# Arc welding robot for job shops

## Who needs it and why
Small fabricators weld steel frames and brackets in short runs and can't find enough welders. They want a six-axis arc welding robot on its own stand, complete with torch, wire feeder and wire spool. Our cabinet and the welding power source exist and stay separate.

## Goals and targets
- 300 robots a year.
- Works cost: at most 10,000 euro.
- Payload 6 kg at the tool flange.
- Reach 1,429 mm, from the column's axis to the wrist centre.
- Swing of at least 300 degrees round the column.
- Speed: at least 140 degrees/s on the three main axes, 300 on the wrist axes.
- Repeatability: ±0.1 mm.
- Welding current 350 A, with 1.2 mm steel wire.
- Everything together under 250 kg, for a shop hoist.
- Floor contact within 550 mm square, wire supply included.

## Environment and abuse
- Indoors, among spatter and grinding dust. The arm meets IP54.
- Operators will drive it into an end of travel at full speed. Only cheap pieces may need changing afterwards.
- It keeps its axis positions with the power off, and for 10 minutes while any back-up supply is renewed.

## It must fit
- Tools: ISO 9409-1-40-4-M6.
- Spool: 15 kg of wire, 270 mm across, 100 mm wide, bore 50.5 mm, 10 mm drive hole 44.5 mm from the axis.
- Seam sensor: laser type, 0.34 kg, M12 plug with 8 pins.
- Cabinet: 200 V motor supply, 24 V for brakes.
- Power source: 70 mm² welding lead, 24 V for the feeder, shielding gas in a 6 mm hose.
- Floor: concrete.

The designer's answer:

## What the arm has to hold

1. **Load cases.** Payload and full spool (15.75 kg) each count at twice their weight, for starts and stops: 120 N at the flange and 310 N at the spool hub. The payload asks most of the shoulder with the arm stretched out level: 59 N × 1.375 m = 81 N m.

2. **Link lengths.** The shoulder stands 160 mm ahead of the column's axis, the lower arm is 610 mm, and the wrist centre lies 640 mm out and 155 mm up from the elbow. Reach is 160 + 610 + √(640² + 155²) = 1,428.5 mm.

## Where 15 kg of wire rides

3. **Feeder and spool sit on the elbow.** A spool stand on the floor breaks the footprint limit. With the lower arm level and the forearm hanging down, the spool stands 507 mm out past the elbow. On the turret it would spare the shoulder 15.75 × 9.81 × (0.61 + 0.507) = 173 N m there, but its wire would have to pass two joints before it meets the rolls. On the elbow it runs straight in. The price is that torque, and elbow travel that ends at 110 degrees up, where the spool nears the turret.

4. **The elbow motor sits at the elbow.** A parallel link could move motor and reducer (6.8 kg) down to the shoulder and save up to 41 N m. It needs a crank, a rod and bearings, and the elbow's 193 degrees of travel would carry it through a dead centre.

5. **The torch cable runs outside a solid wrist.** A hollow wrist guides the cable better, but needs nested gear trains made to order. The cost target decides: bought strain-wave units, and the same 100 W motor for J5 and J6.

## Six drives

6. A gearbox with one arc minute of play moves the wrist centre by 0.42 mm at full reach, and J1 has no weight to take up that play. So J1 to J3 get cycloidal reducers and the wrist gets strain-wave units. Their own bearings carry the links. J4 and J5 have a second bearing.

| Axis | Motor, total ratio | Rated / peak, N m | Degrees/s | Needed |
|---|---|---|---|---|
| J1 | 1.5 kW, 97.6 | 360 / 1,080 | 175 | about 74 kg m² to full speed in 0.25 s: 900 N m (estimate) |
| J2 | 2 kW, 141 | 715 / 1,960 | 160 | about 630 N m held, lower arm level and forearm hanging down (estimate, to be tested) |
| J3 | 750 W, 126 | 240 / 610 | 185 | about 180 N m held, with spool, feeder, forearm and payload (estimate) |
| J4 | 200 W, 68 | 25 / 56 | 330 | 59 N × 0.256 m = 15 N m held with all 6 kg at the torch clamp, 30 in starts |
| J5 | 100 W, 100 | 22 / 43 | 360 | 15 and 30 N m likewise |
| J6 | 100 W, 50 | 7 / 23 | 550 | 6.1 N m with all 6 kg at the torch's 103 mm offset |

J1's motor stands beside its axis, which leaves the middle free for cables. Its gear pair comes before the reducer, so the reducer divides the tooth play by 32.5.

## Iron below, aluminium above

7. **Castings.** Each kilogram at the elbow costs the shoulder 6 N m, so the cast links from the lower arm outward are A356-T6. Base and turret don't load the shoulder and are cast iron. At 300 a year, sand patterns pay. Die-casting tools don't, and milling links from solid would put the cost target at risk.

8. **Sections.** The lower arm is a cored box beam, 140 mm wide at the waist, with 9 mm walls. The forearm is a tube of 88 mm with a 76 mm bore. The payload case gives 120 N × 574 mm / 27,500 mm³ = 2.5 MPa at its rear relief, so strength doesn't set its wall.

9. **Joints that go back to the same place.** At J1 to J3 and at J5, a pilot centres the link on its reducer. A round dowel beside it would fight the pilot, so diamond dowels clock these links. Friction under the screws carries the torque. At J2, 12 × 38 kN × 0.15 × 55 mm = 3,760 N m, against a peak of 1,960. J5 has least in hand: 63 against 43.

## Something cheap yields first

10. **J1.** A 22 mm steel pin under the turret meets a block keyed into the base. The drive pushes with 1,080 / 0.129 = 8.4 kN. The pin yields at 345 MPa × 1,045 mm³ / 36.5 mm = 9.9 kN with the push in the middle of their overlap, and at 11.3 kN with it at the block's top edge.

11. **J2 and J3.** Soft aluminium horns meet steel dogs on the lower arm. J2's horn of 9 × 14 mm yields at about 24 kN, against 23 from the drive. The buffers slide out with the arm in place.

## Leads through a turning column

12. **Harness.** It winds under the base's deck like a clock spring and rises through a lined tube. A free metre keeps the twist to 165 degrees per metre. A conduit then climbs the lower arm, and the wrist's leads pass through the hollow J4, those of J6 also through the J5 pivot.

13. **Welding current stays out of the base.** Its lead plugs in at the turret's side and climbs in open air: 350 A / 70 mm² = 5 A/mm².

14. **Dust and memory.** Lip seals, O-rings and flat gaskets close the arm. A lithium cell backs up the encoders. While it is changed, a capacitor holds them for 0.47 F × 0.5 V / 0.33 mA = 712 s. The board sits on a small lid of its own.

15. **Stand.** Four square tubes are welded between a top plate and feet that span 470 mm. The plate is cut 18 mm thick and faced to 15 after welding, so that weld distortion doesn't reach the base.

## How the pieces are made

- Sand castings: cored, with draft and about 3 mm of stock on machined faces. Both reducer seats of the lower arm are cut in one set-up.
- Gears: turned, hobbed and case-hardened.
- J4 hub, cable tubes, liners, J1's stop pin, J5 pivot, wrist nose and tool flange: turned.
- Lids, caps, clamp rings and gaskets: laser-cut.
- Torch and sensor holders, stop blocks and buffers: mostly milled.
- Feeder case: 1.5 mm sheet, laser-cut or punched, then bent.
- Platform and spool stand: welded steel.
- Spool guard: vacuum-formed PETG.
- Bought: motors with brakes and encoders, reducers, bearings, seals, belt, connectors, wire drive, spool hub, torch and sensor.

## Order of assembly and service

1. Weld, machine and coat the pedestal, then anchor it.
2. Join turret and base through the J1 reducer, fit tube, plates and the harness under the deck, and bolt the base down.
3. Fit the J1 motor, then the J2 reducer and motor.
4. Ream the stop dogs together with the lower arm, fit the arm, and slide the J2 buffer in.
5. Build the elbow with its J3 and J4 drives and bolt it on.
6. Build the wrist in its fork. Bolt the tube on, thread the wrist's leads through to its open front end, fit their plugs, push the lead holder in, then bolt the wrist on.
7. Lay the other leads, plug in the motors and close the covers.
8. Fit torch, sensor, platform, feeder and spool.

For service, the three cycloidal reducers have outside grease nipples, and vent screws that let the old grease out. J2's and J3's vents lie under the arm's caps.

## Check against the brief

- Payload 6 kg: drive ratings cover the cases above. J2 uses about 88% of its rating, by estimate; to be tested.
- Reach: met, 1,428.5 mm, which rounds to 1,429.
- Swing: met, 330 degrees.
- Speed: met, 160 degrees/s at the slowest main axis and 330 at the slowest wrist axis. J2 to J6 then turn their motors faster than the rated 3,000 rpm and have less than their rated torque; J5's ends at 180 degrees/s.
- Repeatability: to be tested. J1's tooth play alone can shift the wrist centre by 0.12 mm at full reach between approaches from opposite sides. The reducers' own play adds to that and must be summed from their makers' figures; if it is too much, J1's gears must mesh closer.
- 350 A and 1.2 mm wire: met by the ratings of torch (350 A), sockets (400 A) and lead (355 A in open air). The torch's duty cycle must be had from its maker; heating to be tested, also inside the feeder.
- Mass: met, 207 kg. Pedestal and welding gear are estimates.
- Floor contact: met, 470 mm square.
- IP54: to be tested. The tube's front joint, the wrist nose, the seats of J5's reducer and pivot, and the lower arm's caps have no seal in the model yet; the caps need flat gaskets, the others liquid gasket. The louvred feeder reaches only IP21.
- Crash: to be tested at J1 to J3. Their stops rest on hand calculation, and the buffers of J2 and J3 have only 1 to 2 kN in hand over their drives, less than the arm's weight can add. Their horns must grow to hold both, yet yield before castings and reducers suffer. J1's pin must take up 74 kg m² × (3.054 rad/s)² / 2 = 345 J; how far that bends it must still be worked out, and its 9 mm overlap with the block deepened if it could slip past. Missed at J4 to J6: they have no hard stops, so only the controller protects leads, torch and fork. Each must get a hard stop before release, with a cheap piece that yields before leads or reducer suffer; J4 and J6 turn a full circle or more, so theirs must be trailing stops. The torch can meet the fork before J5 and J6 reach their ends, so it also needs a breakaway mount. Still to be worked out: room for each stop, a yield load above its drive's peak and below what reducer and leads bear, and a mount whose length and mass the wrist's drives can carry.
- Position memory: about 12 minutes calculated, but with the capacitor at the usual limit of 20% under nominal only 570 s of the 600. The board needs a larger one; to be tested.
- Tool flange: met. A recess of 4 mm would be 2 mm too shallow for a standard tool's spigot, so it goes right through the flange's 7 mm and ends at the reducer's face. The ring that is left carries the load: with all 6 kg at the torch clamp, doubled for starts, 120 N × 170 mm = 20 N m pulls at one M6 screw with 510 N, and 510 N × 3.5 mm / 44 mm³ = 41 MPa, little for C45.
- Spool: met, 50 mm hub and 9.4 mm pin at 44.5 mm. Sensor: met, M12 plug with 8 pins. Supplies: met, contacts for 200 V and 24 V, a 50-70 mm² socket and a 6 mm gas union.
- Floor: four M12 anchors. Their hold in concrete during a crash isn't shown and must be calculated.
- Cost: not costed; all pieces must be priced at 300 a year against the 10,000 euro. Sand castings, the solid wrist and the shared wrist motor serve it.

The model doesn't include the hard stops at J4 to J6, the torch's breakaway mount, the spool arm's yielding piece, the larger buffer horns and the missing seals yet.

Accepted trade-offs: with this torch, the controller must end J5 at 150 instead of 220 degrees, and J6 at 135 each way with the hand down. 
Open, not accepted: only the controller keeps spool and torch off the turret in combined moves, so the spool arm too needs a cheap piece that gives way. A stop dog can't be swapped alone, because it is reamed with its arm; dog, dowels and their holes must be shown to outlast the blow, or a crash costs an arm.

design.py (build123d, millimetres) builds the pieces and their assembly, and ends with product, the parts list, where each made piece names the folder of its shop programs. Its other words: bodies: what moves as one, the first standing still; joins: how the copies of a body hold; joints: a tree, each at 0 in the pose drawn; couples: gears, screws, belts and cables; springs: their two ends; cables: drawn only; order: each copy with the way it comes from, and how far; show: about six seconds of the product at work; stands: false if it is held, hung or bolted down; mounted: what a wall, door or bench holds; yearly: how many are made in a year; spec: the ratings, loads, sizes and flows of such a product; drives: what moves each axis; tools: tool points with their payload; unit: two parts of one bought reducer or screw; tolerances: datums, sizes and fits that matter, by piece. Part 1 of 6:

FILE: design.py
"""Six-axis arc welding robot, 6 kg at 1,429 mm, with pedestal, wire feeder, spool and torch."""

import math
from collections import namedtuple
from functools import cache

from build123d import *


# ---------------------------------------------------------------- axes
PEDESTAL_H = 205
SHOULDER_X, SHOULDER_Z = -160, 390  # J2 from the middle of the base face
ARM_L = 610  # J2 to J3
ELBOW_RISE = 155  # J3 to the forearm's axis
FOREARM_L = 640  # J3 to the wrist centre
HAND_L = 106  # wrist centre to the tool flange

AT_BASE = Pos(0, 0, PEDESTAL_H)
AT_J2 = AT_BASE * Pos(SHOULDER_X, 0, SHOULDER_Z)
AT_J3 = AT_J2 * Pos(0, 0, ARM_L)
AT_WRIST = AT_J3 * Pos(-FOREARM_L, 0, ELBOW_RISE)

# ---------------------------------------------------------------- shop sizes
STOCK = 3  # machining stock on castings
DRAFT = math.tan(math.radians(1.5))
LEAD = 0.5  # lead-in chamfer of bores and spigots
PLAY = 0.04  # off the diameter of a spigot
TIGHT = 0.01  # off the seat of a thin bearing ring, K7
PRESS = 0.03  # on a spigot that is pressed in
SQUEEZED = 0.8  # what is left of a flat gasket under its screws
O_CORD, O_GROOVE = 2, (3, 1.5)  # O-rings; width and depth of a groove in a face
BIG_CORD, BIG_GROOVE = 3, (4, 2.25)  # the same for the seals round the base's drum
CLINCH_HOLE = 4.2  # of a self-clinching nut M3
PITCH = {2.5: 0.45, 3: 0.5, 4: 0.7, 5: 0.8, 6: 1, 8: 1.25, 10: 1.5, 12: 1.75, 20: 2.5, 32: 1.5}
CORE = {2.5: 2.05, 3: 2.5, 4: 3.3, 5: 4.2, 6: 5, 8: 6.8, 10: 8.5, 12: 10.2, 20: 17.5, 32: 30.5}  # tap drills
CLEAR = {2.5: 2.9, 3: 3.4, 4: 4.5, 5: 5.5, 6: 6.6, 8: 9, 10: 11, 12: 14}  # clearance holes
HEAD = {2.5: 4.5, 3: 5.5, 4: 7, 5: 8.5, 6: 10, 8: 13, 10: 16, 12: 18, 20: 30}  # ISO 4762
KEY = {2.5: 2, 3: 2.5, 4: 3, 5: 4, 6: 5, 8: 6, 10: 8, 12: 10, 20: 17}
DRILL_POINT, REAM_ROOM = 140, 0.5  # a blind dowel hole is drilled deeper than it is reamed
UP = (Align.CENTER, Align.CENTER, Align.MIN)


# ---------------------------------------------------------------- faces, patterns and outlines
class Side(namedtuple("Side", "way at")):
    """A face that looks along "+X" ... "-Z". Places on it are the piece's other two coordinates, in order."""

    @property
    def normal(self):
        return Vector(*((k == self.way[1]) * int(self.way[0] + "1") for k in "XYZ"))

    def point(self, a=0, b=0):
        return Vector(*{"X": (self.at, a, b), "Y": (a, self.at, b), "Z": (a, b, self.at)}[self.way[1]])

    def place(self, a=0, b=0):
        return Location(Plane(self.point(a, b), (0, 1, 0) if self.way[1] == "X" else (1, 0, 0), self.normal))

    def below(self, depth):
        return Side(self.way, self.at - depth * int(self.way[0] + "1"))


def polar(r, angles, centre=(0, 0)):
    return [(centre[0] + r * math.cos(math.radians(a)), centre[1] + r * math.sin(math.radians(a))) for a in angles]


def ring(pcd, count, start=0, centre=(0, 0)):
    return polar(pcd / 2, [start + 360 * k / count for k in range(count)], centre)


def grid(across, along):
    return [(a, b) for a in across for b in along]


def both(value):
    return (-value, value)


def moved(points, centre):
    return [(a + centre[0], b + centre[1]) for a, b in points]


def slewed(places, angle, centre=(0, 0)):
    """Points or the circles of an outline, turned about the origin and moved to a centre."""
    c, s = math.cos(math.radians(angle)), math.sin(math.radians(angle))
    return [(centre[0] + a * c - b * s, centre[1] + a * s + b * c, *rest) for a, b, *rest in places]


def oblong(a0, a1, b0, b1, r):
    """An outline is a belt that runs anticlockwise round circles (a, b, r); a negative r is a hollow corner."""
    return [(a1 - r, b0 + r, r), (a1 - r, b1 - r, r), (a0 + r, b1 - r, r), (a0 + r, b0 + r, r)]


def centred(size, r, centre=(0, 0)):
    return oblong(*(c + v for c, s in zip(centre, size) for v in both(s / 2)), r)


def keyhole(r, half, length, corner, blend):
    """A disc with a band that runs to +a."""
    neck = math.sqrt((r + blend + 0.2) ** 2 - (half + blend) ** 2)
    return [(0, 0, r), (neck, -half - blend, -blend), (length - corner, corner - half, corner), (length - corner, half - corner, corner), (neck, half + blend, -blend)]


def sector(inner, outer, first, last):
    """A band between two angles."""
    corner = lambda r, angle, way: (*polar(r, [angle + way * math.degrees(math.asin(1 / r))])[0], 1)
    return [corner(outer - 0.95, first, 1), (0, 0, outer), corner(outer - 0.95, last, -1), corner(inner + 1.05, last, -1), (0, 0, -inner), corner(inner + 1.05, first, 1)]


def outline(circles, axis="Z", at=0, inset=0):
    """The wire of an outline, square to an axis."""
    spot = Side("+" + axis, at).point
    circles = [(a, b, r - inset) for a, b, r in circles]
    if len(circles) == 1:
        return Wire([Edge.make_circle(circles[0][2], Plane(Side("+" + axis, at).place(*circles[0][:2])))])
    runs = [math.atan2(q[1] - p[1], q[0] - p[0]) - math.acos((p[2] - q[2]) / math.dist(p[:2], q[:2])) for p, q in zip(circles, circles[1:] + circles[:1])]
    on = lambda c, t: spot(c[0] + c[2] * math.cos(t), c[1] + c[2] * math.sin(t))
    edges = []
    for k, c in enumerate(circles):
        come, go = runs[k - 1], runs[k]
        turn = (go - come) % math.tau if c[2] > 0 else -((come - go) % math.tau)
        if c[2]:
            edges.append(Edge.make_three_point_arc(on(c, come), on(c, come + turn / 2), on(c, go)))
        edges.append(Edge.make_line(on(c, go), on(circles[(k + 1) % len(circles)], go)))
    return Wire(edges)


def stacked(axis, *levels):
    """A ruled loft through levels (outline, place on the axis, inset)."""
    return Solid.make_loft([outline(circles, axis, at, inset) for circles, at, inset in levels], ruled=True)


def drafted(circles, axis, low, high, parting=None):
    """An outline carried from low to high; with a parting it narrows away from it."""
    if parting is None:
        return Solid.extrude(Face(outline(circles, axis, low)), Side("+" + axis, 0).normal * (high - low))
    stations = [low, parting, high] if low < parting < high else [low, high]
    near = min(abs(s - parting) for s in stations)
    return stacked(axis, *((circles, s, DRAFT * (abs(s - parting) - near)) for s in stations))


def chamfered(points):
    """Corners (r, z); a third number chamfers that corner."""
    out = []
    for before, p, after in zip(points[-1:] + points[:-1], points, points[1:] + points[:1]):
        toward = lambda q: tuple(p[i] + (q[i] - p[i]) * p[2] / math.dist(p[:2], q[:2]) for i in (0, 1))
        out += [toward(before), toward(after)] if len(p) > 2 and p[2] else [p[:2]]
    return out


def half_section(points):
    return Face(Wire.make_polygon([(r, 0, z) for r, z in chamfered(points)]))


def spun(points, axis="Z", centre=(0, 0)):
    """A body of revolution from corners (r, place on the axis)."""
    return Side("+" + axis, 0).place(*centre) * Solid.revolve(half_section(points), 360, Axis.Z)


def rod(d, axis, low, high, centre=(0, 0)):
    return spun([(0, low), (d / 2, low), (d / 2, high), (0, high)], axis, centre)


def strip(points, t, r):
    """The outline of bent sheet, from the corners of its outer face, which turns left."""
    ways = [Vector(q[0] - p[0], q[1] - p[1]).normalized() for p, q in zip(points, points[1:])]
    inward = [Vector(-w.Y, w.X) for w in ways]
    shift = lambda p, v: (p[0] + v.X, p[1] + v.Y)
    bends = [shift(p, (a + b) * ((r + t) / (1 + a.dot(b)))) for p, a, b in zip(points[1:], inward, inward[1:])]
    return [(*points[0], 0), *((*c, r + t) for c in bends), (*points[-1], 0), (*shift(points[-1], inward[-1] * t), 0), *((*c, -r) for c in bends[::-1]), (*shift(points[0], inward[0] * t), 0)]


def rim(shape, axis, at):
    """The edges that lie in one plane."""
    k = "XYZ".index(axis)
    return [e for e in shape.edges() if all(abs(tuple(e @ t)[k] - at) < 0.01 for t in (0, 0.3, 0.7))]


def eased(shape, axis, radius, *places):
    """A body with the edges at these places rounded."""
    return shape.fillet(radius, [e for at in places for e in rim(shape, axis, at)])


# ---------------------------------------------------------------- machined features; each is noted in CUTS for the programs
CUTS = []


def lathe_profile(points):
    CUTS.append(dict(kind="turn", points=chamfered(points)))
    return half_section(points)


def sink(side, points, corners, **note):
    CUTS.append(dict(side=side, points=points, **note))
    tool = spun(corners)
    add([tool.moved(side.place(*p)) for p in points], mode=Mode.SUBTRACT)


def face_off(side, a0, a1, b0, b1, high=2 * STOCK):
    """All that stands above a face, within a rectangle."""
    CUTS.append(dict(kind="face", side=side, box=(a0, a1, b0, b1), high=high))
    add(drafted(oblong(a0, a1, b0, b1, 0), side.way[1], *sorted((side.at, side.below(-high).at))), mode=Mode.SUBTRACT)


def pocket(side, circles, depth, above=0):
    CUTS.append(dict(kind="pocket", side=side, circles=circles, depth=depth, above=above))
    add(drafted(circles, side.way[1], *sorted((side.below(depth).at, side.below(-above).at))), mode=Mode.SUBTRACT)


def land(side, inside, outside, centre):
    """A ring is faced; the metal within it stays."""
    sink(side, [centre], [(inside / 2, 0), (outside / 2, 0), (outside / 2, 2 * STOCK), (inside / 2, 2 * STOCK)], kind="bore", d=outside, island=inside, depth=0, seat=False, above=2 * STOCK)


def bore(side, d, depth, centre=(0, 0), seat=False, above=0):
    """A round recess; a seat is H7 and has a lead-in."""
    mouth = [(d / 2, -LEAD), (d / 2 + LEAD, 0), (0, 0)] if seat else [(d / 2, above), (0, above)]
    sink(side, [centre], [(0, -depth), (d / 2, -depth), *mouth], kind="bore", d=d, depth=depth, seat=seat, above=above)


def groove(side, d, centre=(0, 0), size=O_GROOVE):
    """For a seal in a face; d is its middle."""
    (wide, deep), r = size, d / 2
    sink(side, [centre], [(r - wide / 2, -deep), (r + wide / 2, -deep), (r + wide / 2, 0), (r - wide / 2, 0)], kind="groove", d=d, wide=wide, depth=deep)


def drill(side, points, d, depth, above=0, ream=False):
    """Through holes."""
    sink(side, points, [(0, -depth), (d / 2, -depth), (d / 2, above), (0, above)], kind="ream" if ream else "drill", d=d, depth=depth, above=above)


def dimple(side, points, d, depth):
    """A shallow hole with the 118 degree point of its drill."""
    sink(side, points, [(0, -depth - 0.3 * d), (d / 2, -depth), (d / 2, 0), (0, 0)], kind="drill", d=d, depth=depth - 0.5, above=0)


def dowel_hole(side, points, d, depth):
    """Blind, reamed H7."""
    r, low = d / 2 - 0.1, depth + REAM_ROOM
    tip = low + r / math.tan(math.radians(DRILL_POINT / 2))
    sink(side, points, [(0, -tip), (r, -low), (r, -depth), (d / 2, -depth), (d / 2, 0), (0, 0)], kind="ream", d=d, depth=depth, tip=tip, above=0)


def spot_face(side, points, d, depth, above=0):
    sink(side, points, [(0, -depth), (d / 2, -depth), (d / 2, above), (0, above)], kind="spot", d=d, depth=depth, above=above)


def tap(side, points, m, depth, through=False, above=0):
    """Metric threads, coarse but for M32; a blind one is drilled three pitches deeper."""
    low = depth + 3 * PITCH[m]
    tip = low + CORE[m] / 2 / math.tan(math.radians(DRILL_POINT / 2))
    foot = [(0, -depth)] if through else [(0, -tip), (CORE[m] / 2, -low), (CORE[m] / 2, -depth)]
    sink(side, points, [*foot, (m / 2, -depth), (m / 2, above), (0, above)], kind="tap", d=m, depth=depth, tip=tip, through=through, above=above)


def grease_port(side, point, m, length, above):
    """A passage to a reducer, with a spot face and a thread for its nipple or vent screw."""
    r, depth = CORE[m] / 2, m + 4
    tip = length + r / math.tan(math.radians(DRILL_POINT / 2))
    spot_face(side, [point], m + 10, 0, above=above)
    sink(side, [point], [(0, -tip), (r, -length), (r, -depth), (m / 2, -depth), (m / 2, 0), (0, 0)], kind="tap", d=m, depth=depth, length=length, tip=tip, through=False, above=0)


def threads(side, points, m, depth):
    """The tapped holes of a bought unit."""
    return [{"male": False, "d": m, "pitch": PITCH[m], "from": list(side.point(*p)), "to": list(side.below(depth).point(*p))} for p in points]


# ---------------------------------------------------------------- bought drives
Servo = namedtuple("Servo", "square pilot pilot_h pcd screw flange stator brake encoder shaft shaft_l key")
SERVO_100 = Servo(100, 95, 3, 115, 8, 10, 118, 36, 26, 19, 37, 6)  # J1, 1.5 kW
SERVO_130 = Servo(130, 110, 6, 145, 8, 12, 114, 36, 27, 22, 40, 8)  # J2, 2 kW
SERVO_80 = Servo(80, 70, 3, 90, 6, 8, 74, 30, 21, 19, 35, 6)  # J3, 750 W
SERVO_60 = Servo(60, 50, 3, 70, 5, 7, 58, 28, 20, 14, 30, 5)  # J4, 200 W
SERVO_40 = Servo(40, 30, 2.5, 46, 4, 5, 52, 30, 20, 8, 25, 0)  # J5 and J6, 100 W
LEAD_D = {1: (8, 4), 2: (8, 4), 3: (6, 4), 4: (5, 4), 5: (4.5, 4), 6: (4.5, 4)}  # power and encoder lead of each motor
OUTLET_Z, OUTLET_SIZE = {-1: 68, 1: 84}, (6.5, 7, 12)  # the wrist motors have flying leads: where the power (-1) and the encoder lead (1) leave their outlets; height, width and length of these
INLINE_PLUGS = {-1: (34, 10, 14), 1: (26, 8, 13)}  # they end in plugs that pass the J5 pivot; length, height and width as mated

# seat on z = 0, spigot below, flange and output above
Reducer = namedtuple("Reducer", "od flange pcd count screw body depth out_z out_d out_pcd out_count out_screw out_depth bore")
CYCLO_50C = Reducer(222, 22, 208, 8, 8, 182, 21, 47, 170, 125, 9, 10, 18, 46)  # J1
CYCLO_80N = Reducer(189, 20, 174, 16, 8, 160, 27, 47, 140, 110, 12, 10, 18, 24)  # J2
CYCLO_25N = Reducer(133, 18, 123, 16, 5, 113, 19, 45, 100, 76, 9, 8, 15, 18)  # J3
WAVE_20 = Reducer(95, 8, 84, 12, 3, 74, 25.5, 19, 62, 46, 8, 4, 6, 21)  # J4
WAVE_14 = Reducer(59, 4.5, 53, 16, 2.5, 48, 31.5, 9, 42, 33, 8, 3, 6, 8)  # J6, with a cup of full length; the heads of its screws stand round the nose
FLAT_20 = Reducer(90, 6, 82, 12, 3, 70, 9, 13, 54, 30, 8, 4, 7, 8)  # J5, flat, its flange on the input side
Dowels = namedtuple("Dowels", "d length out points shank", defaults=[None])  # ISO 2338 m6 or diamond; out: how far they stand out of the piece that they are pressed into; shank: of a stepped one
OUTPUT_DOWELS = {  # each link is clocked on its reducer
    CYCLO_50C: Dowels(8, 20, 8, [(-CYCLO_50C.out_pcd / 2, 0)]), CYCLO_80N: Dowels(8, 24, 10, [(-CYCLO_80N.out_pcd / 2, 0)]), CYCLO_25N: Dowels(8, 24, 10, [(-CYCLO_25N.out_pcd / 2, 0)]),
    WAVE_20: Dowels(4, 10, 4, polar(WAVE_20.out_pcd / 2, [22.5])), FLAT_20: Dowels(5, 12, 5, ring(44, 2, 90)), WAVE_14: Dowels(3, 10, 4, [(WAVE_14.out_pcd / 2, 0)]),
}
DIAMOND_DOWELS = {  # grams; a pilot centres the link, so these bear only along their circle
    "J1 dowel": 6.4, "J2 dowel": 7.6, "J3 dowel": 7.6, "J5 dowel": 1.5, "Tube rear dowel": 0.8, "Tube front dowel": 0.8, "Spacer dowel": 2.5,
}
DOWEL_LAND, DOWEL_PLAY, DOWEL_PRESS, DOWEL_NECK = 0.2, 0.01, 0.02, 1  # width of their lands, in diameters; off the head, g6; on the shank, p6; length of the undercut between
GREASE_THREAD, VENT_THREAD, VENT_SEAL = 8, 10, (10.7, 16, 1.5)  # grease goes in at a nipple on the motor's side of a cycloidal reducer, and out at a vent screw behind its output
OUTPUT_RING, J1_RING, MOTOR_RING = 46, 70, {2: 118, 3: 75}  # O-rings in faces

Gear = namedtuple("Gear", "module teeth width")
J1_PINION, J1_GEAR = Gear(1.5, 27, 18), Gear(1.5, 81, 14)
J4_PINION, J4_GEAR = Gear(1, 44, 13), Gear(1, 60, 12)
BACKLASH = 0.08
J1_OFFSET = J1_GEAR.module * (J1_PINION.teeth + J1_GEAR.teeth) / 2
J4_OFFSET = J4_GEAR.module * (J4_PINION.teeth + J4_GEAR.teeth) / 2
BELT_PITCH, BELT_W, BELT_TEETH, MOTOR_PULLEY, WRIST_PULLEY = 3, 9, 113, 24, 30  # HTD 3M
BELT_SPAN = 128.97
SHAFT_FLAT = 3.5  # from the axis of an 8 mm shaft

# ---------------------------------------------------------------- travel and hard stops
TRAVEL = {1: both(165), 2: (-135, 75), 3: (-83, 110), 4: both(180), 5: (-40, 220), 6: both(360)}  # J3 ends where the spool nears the turret; J5 goes 130 to each side of straight
OVERRUN = 1  # from the end of an axis's travel to its stop
# Each stop has one piece that yields, and that is renewed after a crash. It stands its drive's peak torque, and takes up the blow at full speed and reach:
#   J2: two horns of soft aluminium, which yield at 24 kN against 23; 225 J upset one by 7 mm, at 45 kN
#   J3: the same, smaller: 11.6 kN against 10; 65 J upset one by 4.5 mm, at 19 kN
Stop = namedtuple("Stop", "gear angle arc t horn slot stem foot boss dowel screw dog_dowel dog_screw")  # place on the barrel, half arc and thickness of the buffer; width of a horn and of the slot behind it, half width of the stem, end of the foot and of the boss under it
STOPS = {2: Stop(CYCLO_80N, -60, 33, 14, 9, 6, 22, 120, 123, 10, 6, 8, 5), 3: Stop(CYCLO_25N, 90, 34, 10, 6, 5, 16, 92, 104, 8, 5, 5, 4)}
BUFFER_DOWELS, BUFFER_SCREWS = {2: grid((103,), both(36)), 3: grid((76,), both(26))}, {2: grid((109,), both(13)), 3: grid((82,), both(9))}
BUFFER_POSITION = 0.02  # zone of the J2 buffer's dowel holes, so that any spare goes on
BUFFER_TOP, STOP_DOWEL_IN = 105, 14  # along the joint's axis; how deep the dowels of buffer and dog stand in the castings

# ---------------------------------------------------------------- pedestal
TOP_W, TOP_T, TOP_PLATE = 370, 15, 18  # the plate is faced down after welding
LEG_W, LEG_WALL, LEG_R, LEG_AT = 75, 4, 8, 128  # the base's bolts and dowels lie over the hollows of the legs
VENT_AT, VENT_SINK = 120, (14, 8)  # each leg is vented at both ends; tie bolts through these holes hold the weldment on the mill
FOOT_W, FOOT_T, FOOT_AT, FOOT_HOLE, FOOT_HOLE_AT = 150, 12, 160, 16, 47
LEG_L = PEDESTAL_H - TOP_T - FOOT_T

# ---------------------------------------------------------------- base, from the middle of its mounting face
FLANGE_W, FLANGE_T, FLANGE_R, FLANGE_SPOT = 356, 16, 38, 12
BASE_BOLTS = grid(both(125), both(155))
BASE_SPARE = grid(both(155), both(125))
DRUM_R, DRUM_WALL, BASE_H = 158, 10, 137
DECK_LOW, DECK_TOP = 76, 92
BOX_X, BOX_HALF, BOX_LOW, BOX_TOP, BOX_BLEND = 243, 100, 12, 130, 30
BOX_WINDOW = oblong(-86, 86, 27, 115, 10)
RELIEF_HALF, RELIEF_IN = 75, 163  # under the flange's sides; they end outside the floor seal
FLOOR_RING, SWIVEL_RING = 313, 306  # seals under the drum and on its rim
FLOOR_RING_BORE = 305  # free; stretched onto its groove's inner wall, it stays there while the robot is set down
FLOOR_RING_FITTED = FLOOR_RING - BIG_GROOVE[0] + BIG_CORD - 0.4
BASE_DOWELS, DIAMOND_AT, DIAMOND_LAND, DIAMOND_SHANK = Dowels(10, 20, 7, [(-140, 140)]), (140, -140), 3, (8, 13)  # a round pin, and a diamond pin that takes up the error of their pitch
PLATE_SCREWS = grid((-70, 0, 70), (19.5, 122.5))
PLATE_T, GASKET_T, THIN_GASKET_T = 4, 1, 0.5
GASKET_GAP, THIN_GAP = SQUEEZED * GASKET_T, SQUEEZED * THIN_GASKET_T
EARTH_X, EARTH_AT = DRUM_R + 2, (-5, 92)
HARNESS_D, HARNESS_POST_H, HARNESS_REACH = 25, 35, 23  # the bundle that passes J1, the post of its clip, and from post to bundle
SPIRAL_START, SPIRAL_STEP, SPIRAL_R = 65, 45, (115, 113, 110, 106, 101, 96, 90, 84, 77, 70)  # from the clip it winds in to the tube like a clock spring: its radius at each step
HARNESS_POST = polar(SPIRAL_R[0] + HARNESS_REACH, [SPIRAL_START])[0]
TURRET_POST, TURRET_CLIP_D = (-16, -32), 15.5  # holds the J1 and J2 leads on the turret
ENCODER_AT, SOCKET_D = (-62, 97), 25
POWER_AT, POWER_FOOT, POWER_CUT, POWER_SCREWS = (22, 92), (113, 43, 4), (86, 35), grid(both(51.5), both(16))  # bulkhead housing 16B, EN 175301-801
POWER_TAIL, POWER_MODULES = 16, (-22.5, -7.5, 7.5, 22.5)
SERVICE_INLETS = {"gas": (-14, 47), "control": (24, 47), "sensor": (60, 47)}
PLATE_EARTH, SERRATED_T = (-68, 66), 0.7
LID_AT, LID_Y, LID_SIZE, LID_WINDOW, LID_SCREWS = (196, 71), 97, (92, 94), (66, 78), grid(both(40), both(29))  # battery lid on the box's far side
BOARD_SIZE, BOARD_T, BOARD_HOLES, STANDOFF_H = (72, 60), 1.6, grid(both(31), both(25)), 8
BOARD_PLUG, BOARD_PEGS = (26, -6), [(-23.25, 18), (23.25, 6)]
J1_OUT_HOLES = ring(CYCLO_50C.out_pcd, CYCLO_50C.out_count)
J1_TUBE_D, J1_TUBE_BORE, J1_TUBE_SCREWS = 40, 35, ring(58, 3)
LINER_BORE, LINER_L, LINER_COLLAR, LINER_MOUTH = 32, 65, (46, 7), 6  # a plastic liner in each end of the tube; its collar, and the radius of its mouth
FIXING_D, BASE_FIXINGS, TURRET_FIXINGS = 8, ring(250, 4, 45), grid((108,), both(65))  # hold the castings on the mill; all lie inside the seals
J1_DRAIN, J1_VENT_Y, J1_VENT_STEP = (-3, 29), 157, 72  # a stepped passage leads the old grease out through the deck
J1_VENT = (J1_DRAIN[0], 83)
DRAIN_SLOT = (6, 4)  # width and depth; it runs under the reducer's output from the tube to the drain, inside the O-ring
STOP_R, STOP_PIN_D, STOP_PIN_IN, STOP_PIN_OUT = 129, 22, 34, 41  # J1 hard stop: the pin under the turret
STOP_X, STOP_SIZE, STOP_CORNER, STOP_H, STOP_SUNK, STOP_SCREWS = 126, (25, 40), 6, 16, 4, grid((0,), both(8))  # and the block that it meets, keyed into the deck

# ---------------------------------------------------------------- turret, from the same origin
TURRET_LOW, SKIRT_TOP, J1_SEAT, J1_RIM = 139, 204, 200, 302
GEAR_ROOM_D, GEAR_ROOM_TOP = 132, 180
J1_BOX = [(116, -67, 18), (136, 0, 20), (116, 67, 18), (-30, 73, 12), (-30, -73, 12)]
J1_BOX_HALF, J1_BOX_FRONT = 85, -42
J1_COVER_SCREWS = grid((-27, 52), both(77))
J1_CASE_HOLES = ring(CYCLO_50C.pcd, CYCLO_50C.count, 22.5)
J1_MOTOR_HOLES = ring(SERVO_100.pcd, 4, 45, (J1_OFFSET, 0))
J1_SEAL = (J1_TUBE_D, 52, 7)
CLIP_HOLES = grid((64, 110), (274, 290))
TURRET_PORT, SERVICE_PORT = (28, 236), (28, 279)  # conduit and welding services, on the far side
PORT_D = 32
COUPLING_AT, COUPLING_PITCH, COUPLING_H = (104, 259), 56, 26  # the welding lead begins on the far side of the turret, so that its heat stays out of base and harness
COUPLING_D, COUPLING_X = 30, (-20, 70)  # its cable socket, from the holder
COUPLING_SCREWS = moved(grid((0,), both(COUPLING_PITCH / 2)), COUPLING_AT)
SHOULDER = (SHOULDER_X, SHOULDER_Z)
SHOULDER_R, SHOULDER_ROOM, J2_COVER_R = 100, 85, 96
SEAM_Y = 104  # where both barrels end at the lower arm
J2_COVER_Y, J2_MOTOR_Y, J2_SEAT_Y = -71, 14, 62
J2_TWIST = -63  # the motor's plugs point into the cover's lobe
J2_COVER_SCREWS = polar(90, (180, 60, -15, -112))
J2_CASE_HOLES = ring(CYCLO_80N.pcd, CYCLO_80N.count, 11.25)
J2_MOTOR_HOLES = ring(SERVO_130.pcd, 4, 45 + J2_TWIST)
J1_FILL, J2_FILL = (Side("+Y", 140), (0, 171)), (Side("+Z", SHOULDER_Z + 79), (SHOULDER_X + 44, 25))
NECK = [(196, -150), (222, -147), (250, -152), (276, -168), (300, -196), (330, -226)]  # height, front
NECK_NEAR, NECK_FAR, NECK_REAR = -69, 83, -30
RIBS, RIB_R = grid((-5,), both(J1_BOX_HALF - 4)), 15
SKIRT_BLEND = [(201, 13), (210, 3.5), (220, -0.4)]  # height, flare
COVER_WALL, COVER_FOOT = 4, 10
J1_COVER_H = (152, 94, 60)  # at the front, the brow and the rear
J2_COVER_BROW, J2_COVER_L, J2_CROWN_R = 63, 100, 66
LOBE, LOBE_R, LOBE_BLEND = (52, -100), 41, (-12, -121, -24)
J2_COVER_FOOT = [(0, 0, J2_COVER_R), LOBE_BLEND, (*LOBE, LOBE_R)]
LOBE_SEAT = [(a, b, r + 4.5) for a, b, r in ((*polar(73, [-105])[0], 20), LOBE_BLEND, (*LOBE, LOBE_R), (73, 0, 20))]  # it follows the cover's rim, with room for draft and for the castings' scatter

# ---------------------------------------------------------------- lower arm, from J2
ARM_IN, ARM_MID, ARM_OUT, ARM_WALL = 106, 138, 170, 9
ARM_ROWS = [(0, 95), (100, 89), (205, 78), (300, 73), (400, 70), (500, 71), (ARM_L, 73)]  # height, half width
ARM_BEVEL = (20, 16)
HUB_R = (97, 75)
HUB_WINDOW = (144, 104)
HUB_PLATE, HUB_PILOT = 124, 3
HUB_WALL = 15  # it feeds the window's rim from the hub's plate
HUBS, HUB_SINK = [(0, 0), (0, ARM_L)], (20, 2.5)  # the screws that hold the casting down lie below the reducer seats
J2_OUT_HOLES = ring(CYCLO_80N.out_pcd, CYCLO_80N.out_count, 15)
J3_OUT_HOLES = ring(CYCLO_25N.out_pcd, CYCLO_25N.out_count)
CAP_D, CAP_T = (172, 130), 4
CAP_SCREWS = (ring(158, 4, 45), ring(117, 4, 45))
CLAMP_Z, CLAMP_PITCH, CONDUIT_D, CONDUIT_Y = (170, 400), 60, 36, 196
SERVICE_D, SERVICE_OFF = 25, (8, 34)  # the welding services climb beside the conduit
SERVICES = {"current": (17, 4, 0), "control": (6.5, -8.2, 0.6), "gas": (6, -5, 7.2), "sensor": (5, -5, -6.5)}  # diameter and place in their bundle; the welding lead has 70 mm2
GLAND_HOLES = dict(zip(("gas", "control", "sensor"), ring(10, 3, 60)))
CLAMP_RINGS, CLAMP_RING_T = {2: (88, 132), 3: (56, 96)}, 5  # steel under the heads of the output screws

# ---------------------------------------------------------------- elbow, from J3
ELBOW_R, ELBOW_ROOM = 76, 66
J3_COVER_Y, J3_MOTOR_Y, J3_SEAT_Y = -84, 28, 64
J3_COVER_BROW, J3_COVER_L, J3_CROWN_R = 27, 41, 65
J3_COVER_SCREWS = ring(138, 3, 60)
J3_CASE_HOLES = ring(CYCLO_25N.pcd, CYCLO_25N.count, 11.25)
J3_MOTOR_HOLES = ring(SERVO_80.pcd, 4, 45)
J3_FILL = (Side("+X", 72), (36, 0))
SERVICE_CLAMP, SERVICE_PITCH, SERVICE_H = (64, 140), 48, 19  # on the far side
SERVICE_SCREWS = moved(grid((0,), both(SERVICE_PITCH / 2)), SERVICE_CLAMP)
ELBOW_FRONT, ELBOW_REAR, ELBOW_HALF, ELBOW_WALL = -133, 92, 62, 8
J4_AXIS, J4_MOTOR_AXIS = (0, ELBOW_RISE), (0, ELBOW_RISE - J4_OFFSET)
J4_SEAT_X, J4_MOTOR_X, J4_ROOM = -88, -24, (-61, -38)
J4_BEARING, J4_SEAL, J4_TUBE_SEAL = (80, 100, 10), (80, 100, 10), (19, 30, 7)
J4_CASE_HOLES = ring(WAVE_20.pcd, WAVE_20.count, 0, J4_AXIS)
J4_MOTOR_HOLES = ring(SERVO_60.pcd, 4, 45, J4_MOTOR_AXIS)
ELBOW_WINDOW = oblong(-34, 34, 68, 196, 8)
ELBOW_SCREWS = grid(both(45), (112, 198)) + [(0, 60)]
ELBOW_PLATE_T = 3
ELBOW_PORT = (20, 176)  # conduit, on the far side
PAD_X, PAD_Y, PAD_TOP = (-82, 32), 13, 229
PAD_SCREWS = grid(PAD_X, both(PAD_Y))

# ---------------------------------------------------------------- forearm
HUB_FRONT, HUB_REAR, HUB_OD, HUB_WEB = -160, -134, 120, 7  # from J3
TUBE_D, TUBE_BORE, TUBE_PILOT, PILOT_H = 88, 76, 84, 4
TUBE_FLANGES = ((HUB_OD, 12), (112, 8))
TUBE_RELIEF = (0.4, 4)  # behind each flange
TUBE_SCREWS = ring(102, 12)
TUBE_DOWELS = Dowels(4, 14, 6, polar(51, [15]), 3)  # their shoulders keep them in the flanges' through holes

# ---------------------------------------------------------------- fork and wrist, from the wrist centre
FORK_R, FORK_HALF, FORK_SIDE, FORK_GAP, FORK_FLOOR = 56, 47, 48, 34.5, 42
FORK_CROTCH, FORK_COLLAR, FORK_REAR = 94, 202, 216
TUBE_L = FOREARM_L + HUB_FRONT - FORK_REAR
HOLDER_X, HOLDER_T = FORK_REAR + 20, 6
FORK_POCKET, COVER_ROOM = keyhole(45.5, 35, 166, 10, 10), keyhole(43.5, 35, 184, 10, 10)
COVER_RECESS = (91, 4.5)  # milled over the heads of the J5 reducer's screws
COIL_R, COIL_TURNS, COIL_Y, COIL_PITCH = 25, 1.25, 53, 8.5  # slack of the J6 leads under the far cover
FORK_CLIP, FORK_CLIP_D, TIE_Z = (42, -13), 8, 62  # the coil lies between a clip in the fork and a tie round the J6 motor
PLUG_PLACES = {(6, -1): (88, 49, -17), (6, 1): (90, 62, -13), (5, -1): (189, -10, -8), (5, 1): (185, 6, 10)}  # they hang on their leads under the far cover, and behind its window
FORK_SCREWS = [(-50, 0)] + grid((96, 190), both(41))
FORK_COVER_RIM, FORK_COVER_H = 10, 29.5
J5_CASE_HOLES = ring(FLAT_20.pcd, FLAT_20.count)
J5_OUT_HOLES = ring(FLAT_20.out_pcd, FLAT_20.out_count, 22.5)
J5_PLATE_T, J5_PLATE_SCREWS = 5, grid(both(14), both(29))
PULLEY_Y = -51
PIVOT_D, PIVOT_FLANGE, PIVOT_SCREWS, J5_BEARING = 44, 4, ring(53, 4, 45), (30, 42, 7)
WRIST_X, WRIST_Y, WRIST_LOW, WRIST_TOP, WRIST_HUB_R = 45, 32, -62, 74, 55
BEARING_FLOAT = 0.5  # the reducer alone locates the wrist along J5
WRIST_ROOM, WRIST_RECESS = 22.5, 3
NOSE_D, NOSE_FLANGE_D, NOSE_FLANGE_T, NOSE_END, NOSE_PILOT = 59, 76, 9, -90, (56, 16.5)
NOSE_SCREWS = polar(33.5, (-35, 0, 35, 145, 180, 215))
J6_MOTOR_Z = WRIST_LOW + NOSE_PILOT[1]
J6_CASE_HOLES = ring(WAVE_14.pcd, WAVE_14.count, 22.5)
J6_OUT_HOLES = ring(WAVE_14.out_pcd, WAVE_14.out_count, 22.5)
TOOL_D, TOOL_RECESS, TOOL_HOLES, TOOL_DOWEL = 50, 25, ring(40, 4, 45), [(-20, 0)]  # ISO 9409-1-40-4-M6

# ---------------------------------------------------------------- torch, from the wrist centre
SPACER_D, SPACER_H = 57, 18
SPACER_DOWEL = Dowels(6, 14, 6, TOOL_DOWEL)  # it stands in the tool flange; a round one below it clocks the bracket
BRACKET_T, BRACKET_HALF, BRACKET_X, BRACKET_END = 13, 22, 24, -85
BRACKET_TOP = -HAND_L - SPACER_H
TORCH_X, TORCH_D, CLAMP_TOP, CLAMP_H = -103, 29, -219, 30
CLAMP_SCREWS = grid(both(16), [CLAMP_TOP - CLAMP_H / 2 + v for v in both(8.5)])
CLAMP_HALF, CLAMP_BEVEL, CLAMP_GAP = 26, 14, 1  # a saddle and a cap, so that the torch is laid in with its cable and plug
PINCH_X, PINCH_SCREWS = -9, grid(both(20), (-CLAMP_H / 2,))  # the cap's screws, from the torch's axis
TORCH_KEY = Dowels(4, 12, 6, [(0, CLAMP_TOP - CLAMP_H / 2)])  # from the bracket through the saddle into a hole in the torch
TORCH_TOP, NECK_TOP, NECK_D, NECK_R, NECK_BEND, NECK_L = -54, -303, 16, 100, 55, 155
AT_NOZZLE = AT_WRIST * Pos(TORCH_X + NECK_R, 0, NECK_TOP) * Rot(0, -NECK_BEND, 0) * Pos(-NECK_R, 0, 0) * Rot(0, 90, 0)  # +x toward the tip
SLEEVE_D, GRIP_X, GRIP_HALF, GRIP_SCREWS = 20, (16, 48), 20, grid((32,), both(15))
GRIP_DEEP, CHEEK_T, CHEEK_LOW, CHEEK_HOLE = 17, 6, -56, (40, -47)
SENSOR_WINDOW, SENSOR_PLUG = (2, -35), (-52, -38)  # the socket lies on the far side
M12_HEAD, M12_THREAD, M12_BEND, M12_ARM = 12, 8, 15, 28  # IEC 61076-2-101: height of a socket, and the angled plug on it
SLIDE_T, SLIDE_X, SLIDE_Z = 4, (-137, -12), (-63, -8)
SENSOR_SCREWS = grid((-92, -68), (-21, -48))
LINK_SCREWS = (grid((-21,), (-33, -53)), grid((23,), (-33, -49)))

# ---------------------------------------------------------------- feeder and spool, from J3
DECK_X, DECK_W, DECK_H, DECK_WALL = (-135, 152), 120, 25, 2.5
RAIL_X, RAIL_H, RAIL_W, RAIL_T, RAIL_Y = (-118, 113), 31, 30, 3, 40
FEET, FEET_H = grid((-93, 88), both(58)), 20
TONGUE_X, TONGUE_HALF, TONGUE_T = (112, 208), 46, 20
TONGUE_SCREWS = grid((170, 195), both(34))
TONGUE_STEP, DECK_BUSH = 1, (18, 28)  # milled off where the tongue enters the tube; diameter and length of the bushes
GUSSET_X, GUSSET = 216, (50, 95)  # behind the spool post
SHELF_T, POST_X, POST_Y, POST_T, POST_TOP = 10, (166, 232), -87, 10, 380
POST_SCREWS = grid((178, 220), (349, 365))
SPOOL_AXIS, SPOOL_ARM_T, SPOOL_BOLTS = (285, 507), 8, ring(68, 3, 100)
SPOOL_D, SPOOL_W, SPOOL_Y = 270, 100, -63
SPOOL_BORE, DRIVE_HOLE, DRIVE_PIN = 50.5, 10, [(44.5, 0)]  # EN ISO 544, for a hub of 50 with a drive pin
GUARD_R, GUARD_DEEP, GUARD_T, GUARD_Y = 149, 122, 2.2, -76
LIMITER_D = 12  # steel rings in the guard take the clamp of the hub bolts
CASE_X, CASE_HALF, CASE_H, CASE_BEVEL, CASE_T = (-126, 120), 75, 200, (20, 24), 1.5
CASE_Z = PAD_TOP + DECK_H + RAIL_H + FEET_H
AT_CASE = AT_J3 * Pos(0, 0, CASE_Z)
CASE_SCREWS = grid((-117, 111), (122,)) + grid((-100, 96), (10,))
LOUVRES, LOUVRE = grid((-58, 52), (38, 56, 130, 148)), (50, 12, 5)
DOOR_Y, HINGE_X = 12, (-105, 62)
WIRE_Y, WIRE_Z, ROLL_X, ROLL_D = 20, 90, (-58, -8), 30
ROLL_GAP = 0.5  # between the lands, with 1.2 mm wire pinched in the grooves
FLOOR_VENTS, VENT_SLOT = grid(range(-70, 71, 10), (-54,)) + grid(range(-70, 71, 10), (30,)), (4, 14)
WATER = [(-56, 46), (-56, 23)]
WATER_REAR = [(-56, 62), (-56, 38)]
REAR_PORTS = {"wire": (WIRE_Y, WIRE_Z), "current": (35, 38), "gas": (-15, 60), "control": (-26, 24), "sensor": (2, 24)}
SENSOR_PORT = (45, 40)  # on the front wall, well below the live torch socket
SOCKET_THREAD_L, SOCKET_PIN = 26, (18, 15)  # the torch socket's pin stands in the wire drive
LOCK_AT, LOCK_D, LOCK_FLATS, LOCK_GRIP = (-20, 22), 16, 13.5, 16.2
BUSH_D, BUSH_T = 30, 2  # keep the welding current off the case
DRIVE_SCREWS = grid((-70, 4), (-34, -4))


def clock(side, gear, depth, centre=(0, 0)):
    """Reamed holes for the dowels of a reducer's output."""
    drill(side, moved(OUTPUT_DOWELS[gear].points, centre), OUTPUT_DOWELS[gear].d, depth, ream=True)


def stop_band(k):
    """The ring of free room round a reducer, over its case screws."""
    return STOPS[k].gear.body / 2 + 0.5, STOPS[k].gear.od / 2


def buffer_half(k):
    s = STOPS[k]
    return (stop_band(k)[0] + s.horn + s.slot + LEAD) * math.sin(math.radians(s.arc))


def buffer_boss(k, centre=(0, 0)):
    """On the hidden side of a barrel, from the parting up to the buffer's seat."""
    s = STOPS[k]
    return drafted(slewed(oblong(s.gear.body / 2 - 20, s.boss, *both(buffer_half(k) + 2), 10), s.angle, centre), "Y", 0, BUFFER_TOP - s.t + STOCK, 0)

def buffer_seat(k, centre=(0, 0)):
    """The seat is milled through the barrel's skirt, so that the buffer is changed with the arm in place."""
    s = STOPS[k]
    seat = Side("+Y", BUFFER_TOP - s.t)
    pocket(seat.below(seat.at - SEAM_Y), slewed(oblong(s.gear.body / 2 - 18, s.boss + 3, *both(buffer_half(k) + 1), 10), s.angle, centre), SEAM_Y - seat.at)
    dowel_hole(seat, slewed(BUFFER_DOWELS[k], s.angle, centre), s.dowel, STOP_DOWEL_IN + 1)
    tap(seat, slewed(BUFFER_SCREWS[k], s.angle, centre), s.screw, 14)


# ================================================================ base
@cache
def base_skin():
    half = FLANGE_W / 2
    with BuildPart() as skin:
        flange = stacked("Z", *((oblong(-half, half, -half, half, FLANGE_R), z, DRAFT * abs(z - BOX_LOW)) for z in (-STOCK, BOX_LOW, FLANGE_T)))
        add(eased(flange, "Z", 3, FLANGE_T))
        add(spun([(0, 0), (DRUM_R + 3, 0), (DRUM_R + 3, FLANGE_T), (DRUM_R, BASE_H + STOCK), (0, BASE_H + STOCK)]))
        fillet([e for e in rim(skin.part, "Z", FLANGE_T) if abs(math.hypot(*tuple(e @ 0.3)[:2]) - DRUM_R - 3) < 0.1], 6)
        add(eased(drafted(keyhole(DRUM_R + 2.5, BOX_HALF + 1, BOX_X + STOCK + 2, 8, BOX_BLEND), "Z", BOX_LOW, BOX_TOP, BOX_LOW), "Z", 4, BOX_TOP))
    return skin.part


@cache
def base_rooms():
    """The cellar with the connector box, and the cup above the deck."""
    r = DRUM_R - DRUM_WALL
    with BuildPart() as cellar:
        add(spun([(0, -STOCK), (r + 3, -STOCK), (r + 1, DECK_LOW - 2, 5), (85, DECK_LOW - 2), (80, DECK_LOW - STOCK - 1), (0, DECK_LOW - STOCK - 1)]))
        add(drafted(oblong(-80, 80, 30, DECK_LOW - 5, 10), "X", 90, 190))
        add(drafted(BOX_WINDOW, "X", DRUM_R + 4, BOX_X + 2 * STOCK))
    with BuildPart() as cup:
        add(spun([(0, DECK_TOP + 2 * STOCK), (94, DECK_TOP + 2 * STOCK), (100, DECK_TOP - 4), (r - 1.5, DECK_TOP - 4, 4), (r, BASE_H + STOCK), (0, BASE_H + STOCK)]))
        add(drafted(oblong(STOP_X - 36, r + 10, *both(STOP_SIZE[1] / 2 + 18), 6), "Z", DECK_TOP - 6, DECK_TOP + 2 * STOCK, DECK_TOP - 6), mode=Mode.SUBTRACT)  # pad of the stop
        add(drafted(oblong(J1_VENT[0] - 10, J1_VENT[0] + 10, 85, r + 10, 3), "Z", DECK_TOP - 6, DECK_TOP + 1, DECK_TOP - 6), mode=Mode.SUBTRACT)  # rib over the grease passage
    return cellar.part, cup.part


def base_casting():
    with BuildPart() as casting:
        add(base_skin())
        add(base_rooms(), mode=Mode.SUBTRACT)
    return casting.part


def make_base():
    under, top, rear, deck = Side("-Z", 0), Side("+Z", BASE_H), Side("+X", BOX_X), Side("+Z", DECK_TOP + HUB_PILOT)
    lid, vent = Side("+Y", LID_Y), Side("+Y", J1_VENT_Y)
    with BuildPart() as base:
        add(base_casting())
        drill(Side("+Z", DECK_TOP - 4), BASE_FIXINGS, FIXING_D, DECK_TOP - DECK_LOW)
        face_off(under, -230, 230, -230, 230)
        for relief in (oblong(*both(RELIEF_HALF), -200, -RELIEF_IN, 12), oblong(*both(RELIEF_HALF), RELIEF_IN, 200, 12), oblong(-200, -RELIEF_IN, *both(RELIEF_HALF), 12)):
            pocket(under, relief, 3)
        groove(under, FLOOR_RING, size=BIG_GROOVE)
        dowel_hole(under, [*BASE_DOWELS.points, DIAMOND_AT], BASE_DOWELS.d, BASE_DOWELS.out + 1)
        bore(Side("-Z", DECK_LOW), 150, 0, above=2 * STOCK)
        face_off(top, -200, 200, -200, 200)
        groove(top, SWIVEL_RING, size=BIG_GROOVE)
        bore(deck, 206, 0, above=2 * STOCK)
        pocket(deck, oblong(STOP_X - 42, STOP_X + 15, *both(STOP_SIZE[1] / 2 + 22), 10), 0, above=2 * STOCK)
        pocket(deck, centred(STOP_SIZE, STOP_CORNER, (STOP_X, 0)), STOP_SUNK)
        bore(deck, CYCLO_50C.out_d, HUB_PILOT, seat=True)
        bore(Side("+Z", DECK_TOP), J1_TUBE_D, DECK_TOP - DECK_LOW, seat=True)
        drill(Side("+Z", DECK_TOP), J1_OUT_HOLES, CLEAR[10], DECK_TOP - DECK_LOW)
        clock(Side("+Z", DECK_TOP), CYCLO_50C, DECK_TOP - DECK_LOW)
        drill(Side("+Z", DECK_TOP), [J1_DRAIN], 5, DECK_TOP - J1_VENT[1])
        pocket(Side("+Z", DECK_TOP), [(J1_DRAIN[0], y, DRAIN_SLOT[0] / 2) for y in (J1_TUBE_D / 2 - 4, J1_DRAIN[1])], DRAIN_SLOT[1])
        tap(Side("-Z", DECK_LOW), J1_TUBE_SCREWS, 5, 9)
        spot_face(Side("-Z", DECK_LOW), [HARNESS_POST], 14, 0, above=6)
        tap(Side("-Z", DECK_LOW), [HARNESS_POST], 6, DECK_TOP - 4 - DECK_LOW, through=True)
        groove(Side("-Z", DECK_LOW), OUTPUT_RING)
        groove(Side("+Z", DECK_TOP), J1_RING)
        tap(deck.below(STOP_SUNK), moved(STOP_SCREWS, (STOP_X, 0)), 8, DECK_TOP + HUB_PILOT - STOP_SUNK - DECK_LOW + 2, through=True)
        spot_face(Side("+Z", FLANGE_T), BASE_BOLTS + BASE_SPARE, 24, FLANGE_T - FLANGE_SPOT)
        drill(under, BASE_BOLTS + BASE_SPARE, CLEAR[12], FLANGE_SPOT)
        face_off(rear, -150, 150, -30, 170, 3 * STOCK)
        tap(rear, PLATE_SCREWS, 5, 10)
        spot_face(Side("+X", EARTH_X), [EARTH_AT], 20, 0, above=3)
        tap(Side("+X", EARTH_X), [EARTH_AT], 6, 11)
        pocket(lid, centred((LID_SIZE[0] + 30, LID_SIZE[1] + 6), 10, (LID_AT[0] + 12, LID_AT[1])), 0, above=5)
        pocket(lid, centred(LID_WINDOW, 10, LID_AT), 14)
        tap(lid, moved(LID_SCREWS, LID_AT), 5, 7.5)
        grease_port(vent, J1_VENT, VENT_THREAD, J1_VENT_STEP, 4)
        drill(vent.below(J1_VENT_STEP), [J1_VENT], 7, J1_VENT_Y - J1_VENT_STEP - J1_DRAIN[1] + 2.5)
    return base.part


# ================================================================ turret
def neck_section(z, front, near, far, rear):
    nose = [Edge.make_bezier((front, 0, z), (front, y, z), (front + 62, y, z), weights=[1, math.sqrt(0.5), 1]) for y in (far, near)]
    back = [(front + 62, near, z), (rear, near, z), (rear + 3, 0, z), (rear, far, z), (front + 62, far, z)]
    return Wire([nose[0].reversed(), nose[1], *(Edge.make_line(p, q) for p, q in zip(back, back[1:]))])


def neck(wall):
    """The stalk between the skirt and the shoulder barrel: a round front that sweeps forward as it rises."""
    return Solid.make_loft([neck_section(z, front + wall, NECK_NEAR + wall, NECK_FAR - wall, NECK_REAR + wall) for z, front in NECK])


def skirt_blends():
    """Neck, motor box and ribs flare into the skirt."""
    box = [outline([(a + 12 if a < 0 else a - 3, b + out * ((b > 0) - (b < 0)), r) for a, b, r in J1_BOX], "Z", z) for z, out in SKIRT_BLEND]
    stalk = [neck_section(z, NECK[1][1] - out / 3, NECK_NEAR - out, NECK_FAR + out, NECK_REAR + 20) for z, out in SKIRT_BLEND]
    ribs = [[outline([(*p, RIB_R + out)], "Z", z) for z, out in SKIRT_BLEND] for p in RIBS]
    return [Solid.make_loft(sections) for sections in (box, stalk, *ribs)]


@cache
def turret_skin():
    low, top = TURRET_LOW - STOCK, J1_RIM + STOCK
    with BuildPart() as skin:
        add(eased(spun([(0, low - 4), (DRUM_R, low), (DRUM_R, SKIRT_TOP), (0, SKIRT_TOP + 10)]), "Z", 7, SKIRT_TOP))
        add(drafted(oblong(-DRUM_R - 11, -DRUM_R + 10, low + 1, TURRET_LOW + 12, 4), "Y", -17, 17, 0))  # zero lug
        add(drafted([(a - 6 * (a < 0), b, r) for a, b, r in J1_BOX], "Z", SKIRT_TOP - 12, top + 6) & drafted(oblong(J1_BOX_FRONT - 2.5, 170, 150, top + 2.5, 3), "Y", -90, 90, 0))
        add([rod(2 * RIB_R, "Z", SKIRT_TOP - 12, top, p) for p in RIBS])
        add(neck(0) - stacked("Y", *((oblong(J1_BOX_FRONT - 22, 0, J1_RIM - 3, 400, 3), y, -DRAFT * abs(y)) for y in (-100, 0, 100))))
        add(skirt_blends())
        add(spun([(0, J2_COVER_Y - STOCK), (J2_COVER_R + 0.4, J2_COVER_Y - STOCK), (SHOULDER_R, 0), (SHOULDER_R - 2.1, SEAM_Y + STOCK), (0, SEAM_Y + STOCK)], "Y", SHOULDER))
        add(drafted(slewed(LOBE_SEAT, 0, SHOULDER), "Y", J2_COVER_Y - STOCK, 0, 0))
        add(buffer_boss(2, SHOULDER))
    return skin.part


@cache
def turret_rooms():
    """The motor rooms with the neck between them, the gear room, the J2 reducer's room and the hollow of the skirt."""
    low = TURRET_LOW - 3 * STOCK
    with BuildPart() as motors:
        add(neck(9) & drafted(oblong(-260, 0, SKIRT_TOP, J1_RIM - 16, 3), "Y", -100, 100))
        add(rod(2 * SHOULDER_R - 2, "Y", J2_MOTOR_Y - 8, SEAM_Y, SHOULDER), mode=Mode.SUBTRACT)
        add(drafted(oblong(SHOULDER_X + 36, SHOULDER_X + 76, 262, 360, 15), "Y", NECK_NEAR + 20, J2_MOTOR_Y - 12))
        add(spun([(0, J2_COVER_Y - 2 * STOCK), (SHOULDER_ROOM + 0.5, J2_COVER_Y - 2 * STOCK), (SHOULDER_ROOM, J2_MOTOR_Y - STOCK), (0, J2_MOTOR_Y - STOCK)], "Y", SHOULDER))
        add(Solid.extrude(Face(outline(J1_BOX, "Z", J1_SEAT + STOCK, 9)), (0, 0, J1_RIM - J1_SEAT + 2 * STOCK)))
        add([rod(16, "Z", J1_SEAT if p[0] > 0 else J1_RIM - 22, J1_RIM + 20, p) for p in J1_COVER_SCREWS], mode=Mode.SUBTRACT)  # the rear bosses run down to the floor, which feeds them
        add(drafted(oblong(55, 119, 265, 299, 4), "Y", -J1_BOX_HALF, 15 - J1_BOX_HALF), mode=Mode.SUBTRACT)  # pad behind the clip holes
    gear = spun([(0, low), (CYCLO_50C.body / 2 - STOCK, low), (CYCLO_50C.body / 2 - STOCK, 159), (GEAR_ROOM_D / 2 - STOCK, 159), (GEAR_ROOM_D / 2 - STOCK, GEAR_ROOM_TOP - STOCK), (0, GEAR_ROOM_TOP - STOCK)])
    skirt = spun([(120, low), (DRUM_R - DRUM_WALL, low), (DRUM_R - DRUM_WALL - 1, 190, 5), (121, 190, 5)])
    skirt -= [drafted(rib, "Z", TURRET_LOW - STOCK, 200) for rib in (oblong(-170, -100, -30, 30, 0), oblong(-14, 14, 100, 170, 0))]  # for the stop pin and the grease passage
    skirt -= [rod(22, "Z", J1_SEAT - 23, J1_SEAT, p) for p in J1_MOTOR_HOLES if p[0] > J1_OFFSET]
    r = CYCLO_80N.body / 2 - STOCK
    reducer = spun([(0, J2_MOTOR_Y - 10), (48, J2_MOTOR_Y - 10), (48, J2_SEAT_Y - 25), (r, J2_SEAT_Y - 25), (r, J2_SEAT_Y + STOCK), (90, J2_SEAT_Y + STOCK), (91, SEAM_Y + 2 * STOCK), (0, SEAM_Y + 2 * STOCK)], "Y", SHOULDER)
    return motors.part, reducer, gear, skirt


def turret_casting():
    with BuildPart() as casting:
        add(turret_skin())
        add(turret_rooms(), mode=Mode.SUBTRACT)
    return casting.part


def make_turret():
    under, top, floor = Side("-Z", TURRET_LOW), Side("+Z", J1_RIM), Side("+Z", J1_SEAT)
    near, far, motor, seat = Side("-Y", J2_COVER_Y), Side("+Y", SEAM_Y), Side("-Y", J2_MOTOR_Y), Side("+Y", J2_SEAT_Y)
    with BuildPart() as turret:
        add(turret_casting())
        drill(floor.below(-STOCK), TURRET_FIXINGS, FIXING_D, 19)
        face_off(under, -215, 215, -205, 205, 3 * STOCK)
        bore(under, CYCLO_50C.body, CYCLO_50C.depth + 2, seat=True)
        bore(under.below(CYCLO_50C.depth + 2), GEAR_ROOM_D, GEAR_ROOM_TOP - TURRET_LOW - CYCLO_50C.depth - 2)
        tap(under, J1_CASE_HOLES, 8, 21)
        dowel_hole(under, [(-STOP_R, 0)], STOP_PIN_D, STOP_PIN_IN)
        face_off(top, J1_BOX_FRONT - STOCK, 210, -140, 140, 3 * STOCK)
        pocket(floor, oblong(-30, J1_OFFSET + 52, -52, 52, 18), 0, above=2 * STOCK)
        bore(floor, SERVO_100.pilot, 5, (J1_OFFSET, 0), seat=True)
        bore(floor.below(5), 50, J1_SEAT - 5 - 161, (J1_OFFSET, 0))
        bore(floor, J1_SEAL[1], J1_SEAL[2], seat=True)
        drill(floor.below(J1_SEAL[2]), [(0, 0)], J1_TUBE_D + 4, J1_SEAT - J1_SEAL[2] - GEAR_ROOM_TOP)
        tap(floor, J1_MOTOR_HOLES, 8, 14)
        tap(floor, [TURRET_POST], 6, 9.5)
        grease_port(*J2_FILL, GREASE_THREAD, 54, 16)
        tap(top, J1_COVER_SCREWS, 5, 10)
        bore(near, 2 * J2_COVER_R + 8, 0, SHOULDER, above=2 * STOCK)
        pocket(near, slewed([(30, -10, 72), (-15, -85, 30), (*LOBE, LOBE_R + 7)], 0, SHOULDER), 0, above=2 * STOCK)
        bore(motor, 2 * SHOULDER_ROOM - 2, 0, SHOULDER, above=2 * STOCK)
        bore(motor, SERVO_130.pilot, J2_SEAT_Y - CYCLO_80N.depth - 1 - J2_MOTOR_Y, SHOULDER, seat=True)
        groove(motor, MOTOR_RING[2], SHOULDER)
        tap(motor, moved(J2_MOTOR_HOLES, SHOULDER), 8, 12)
        tap(near, moved(J2_COVER_SCREWS, SHOULDER), 5, 10)
        tap(Side("-Y", -J1_BOX_HALF), CLIP_HOLES, 6, 8)
        face_off(far, SHOULDER_X - 140, SHOULDER_X + 140, SHOULDER_Z - 135, SHOULDER_Z + 135)
        bore(far, CYCLO_80N.od + 1, SEAM_Y - J2_SEAT_Y, SHOULDER)
        bore(seat, CYCLO_80N.body, CYCLO_80N.depth + 1, SHOULDER, seat=True)
        tap(seat, moved(J2_CASE_HOLES, SHOULDER), 8, 18)
        buffer_seat(2, SHOULDER)
        spot_face(Side("+Y", J1_BOX_HALF), [TURRET_PORT], 50, 0, above=12)
        spot_face(Side("+Y", J1_BOX_HALF), [SERVICE_PORT], 44, 0, above=12)
        tap(Side("+Y", J1_BOX_HALF), [TURRET_PORT, SERVICE_PORT], PORT_D, 9, through=True)
        tap(Side("+Y", J1_BOX_HALF), COUPLING_SCREWS, 6, 9, through=True)
        grease_port(*J1_FILL, GREASE_THREAD, J1_FILL[0].at - GEAR_ROOM_D / 2 + 1, 19)
    return turret.part


# ================================================================ motor covers, each on its seat at z = 0
def flutes(screws, middle, d, low, high):
    """Drafted prisms round the screws that run outward, away from middle."""
    out = []
    for p in screws:
        far = Vector(p) + (Vector(p) - Vector(middle)).normalized() * 14
        out.append(stacked("Z", *(([(*p, d / 2), (far.X, far.Y, d / 2 + 1)], z, -DRAFT * (z - low)) for z in (low, high))))
    return out


def fluted(shape, screws, middle, high):
    """A cover's skin with a flute at each screw, and its room with a boss behind each flute."""
    return shape(0).cut(*flutes(screws, middle, 11.5, COVER_FOOT + 1.6, high)), shape(COVER_WALL).cut(*flutes(screws, middle, 21, -2 * STOCK, high))
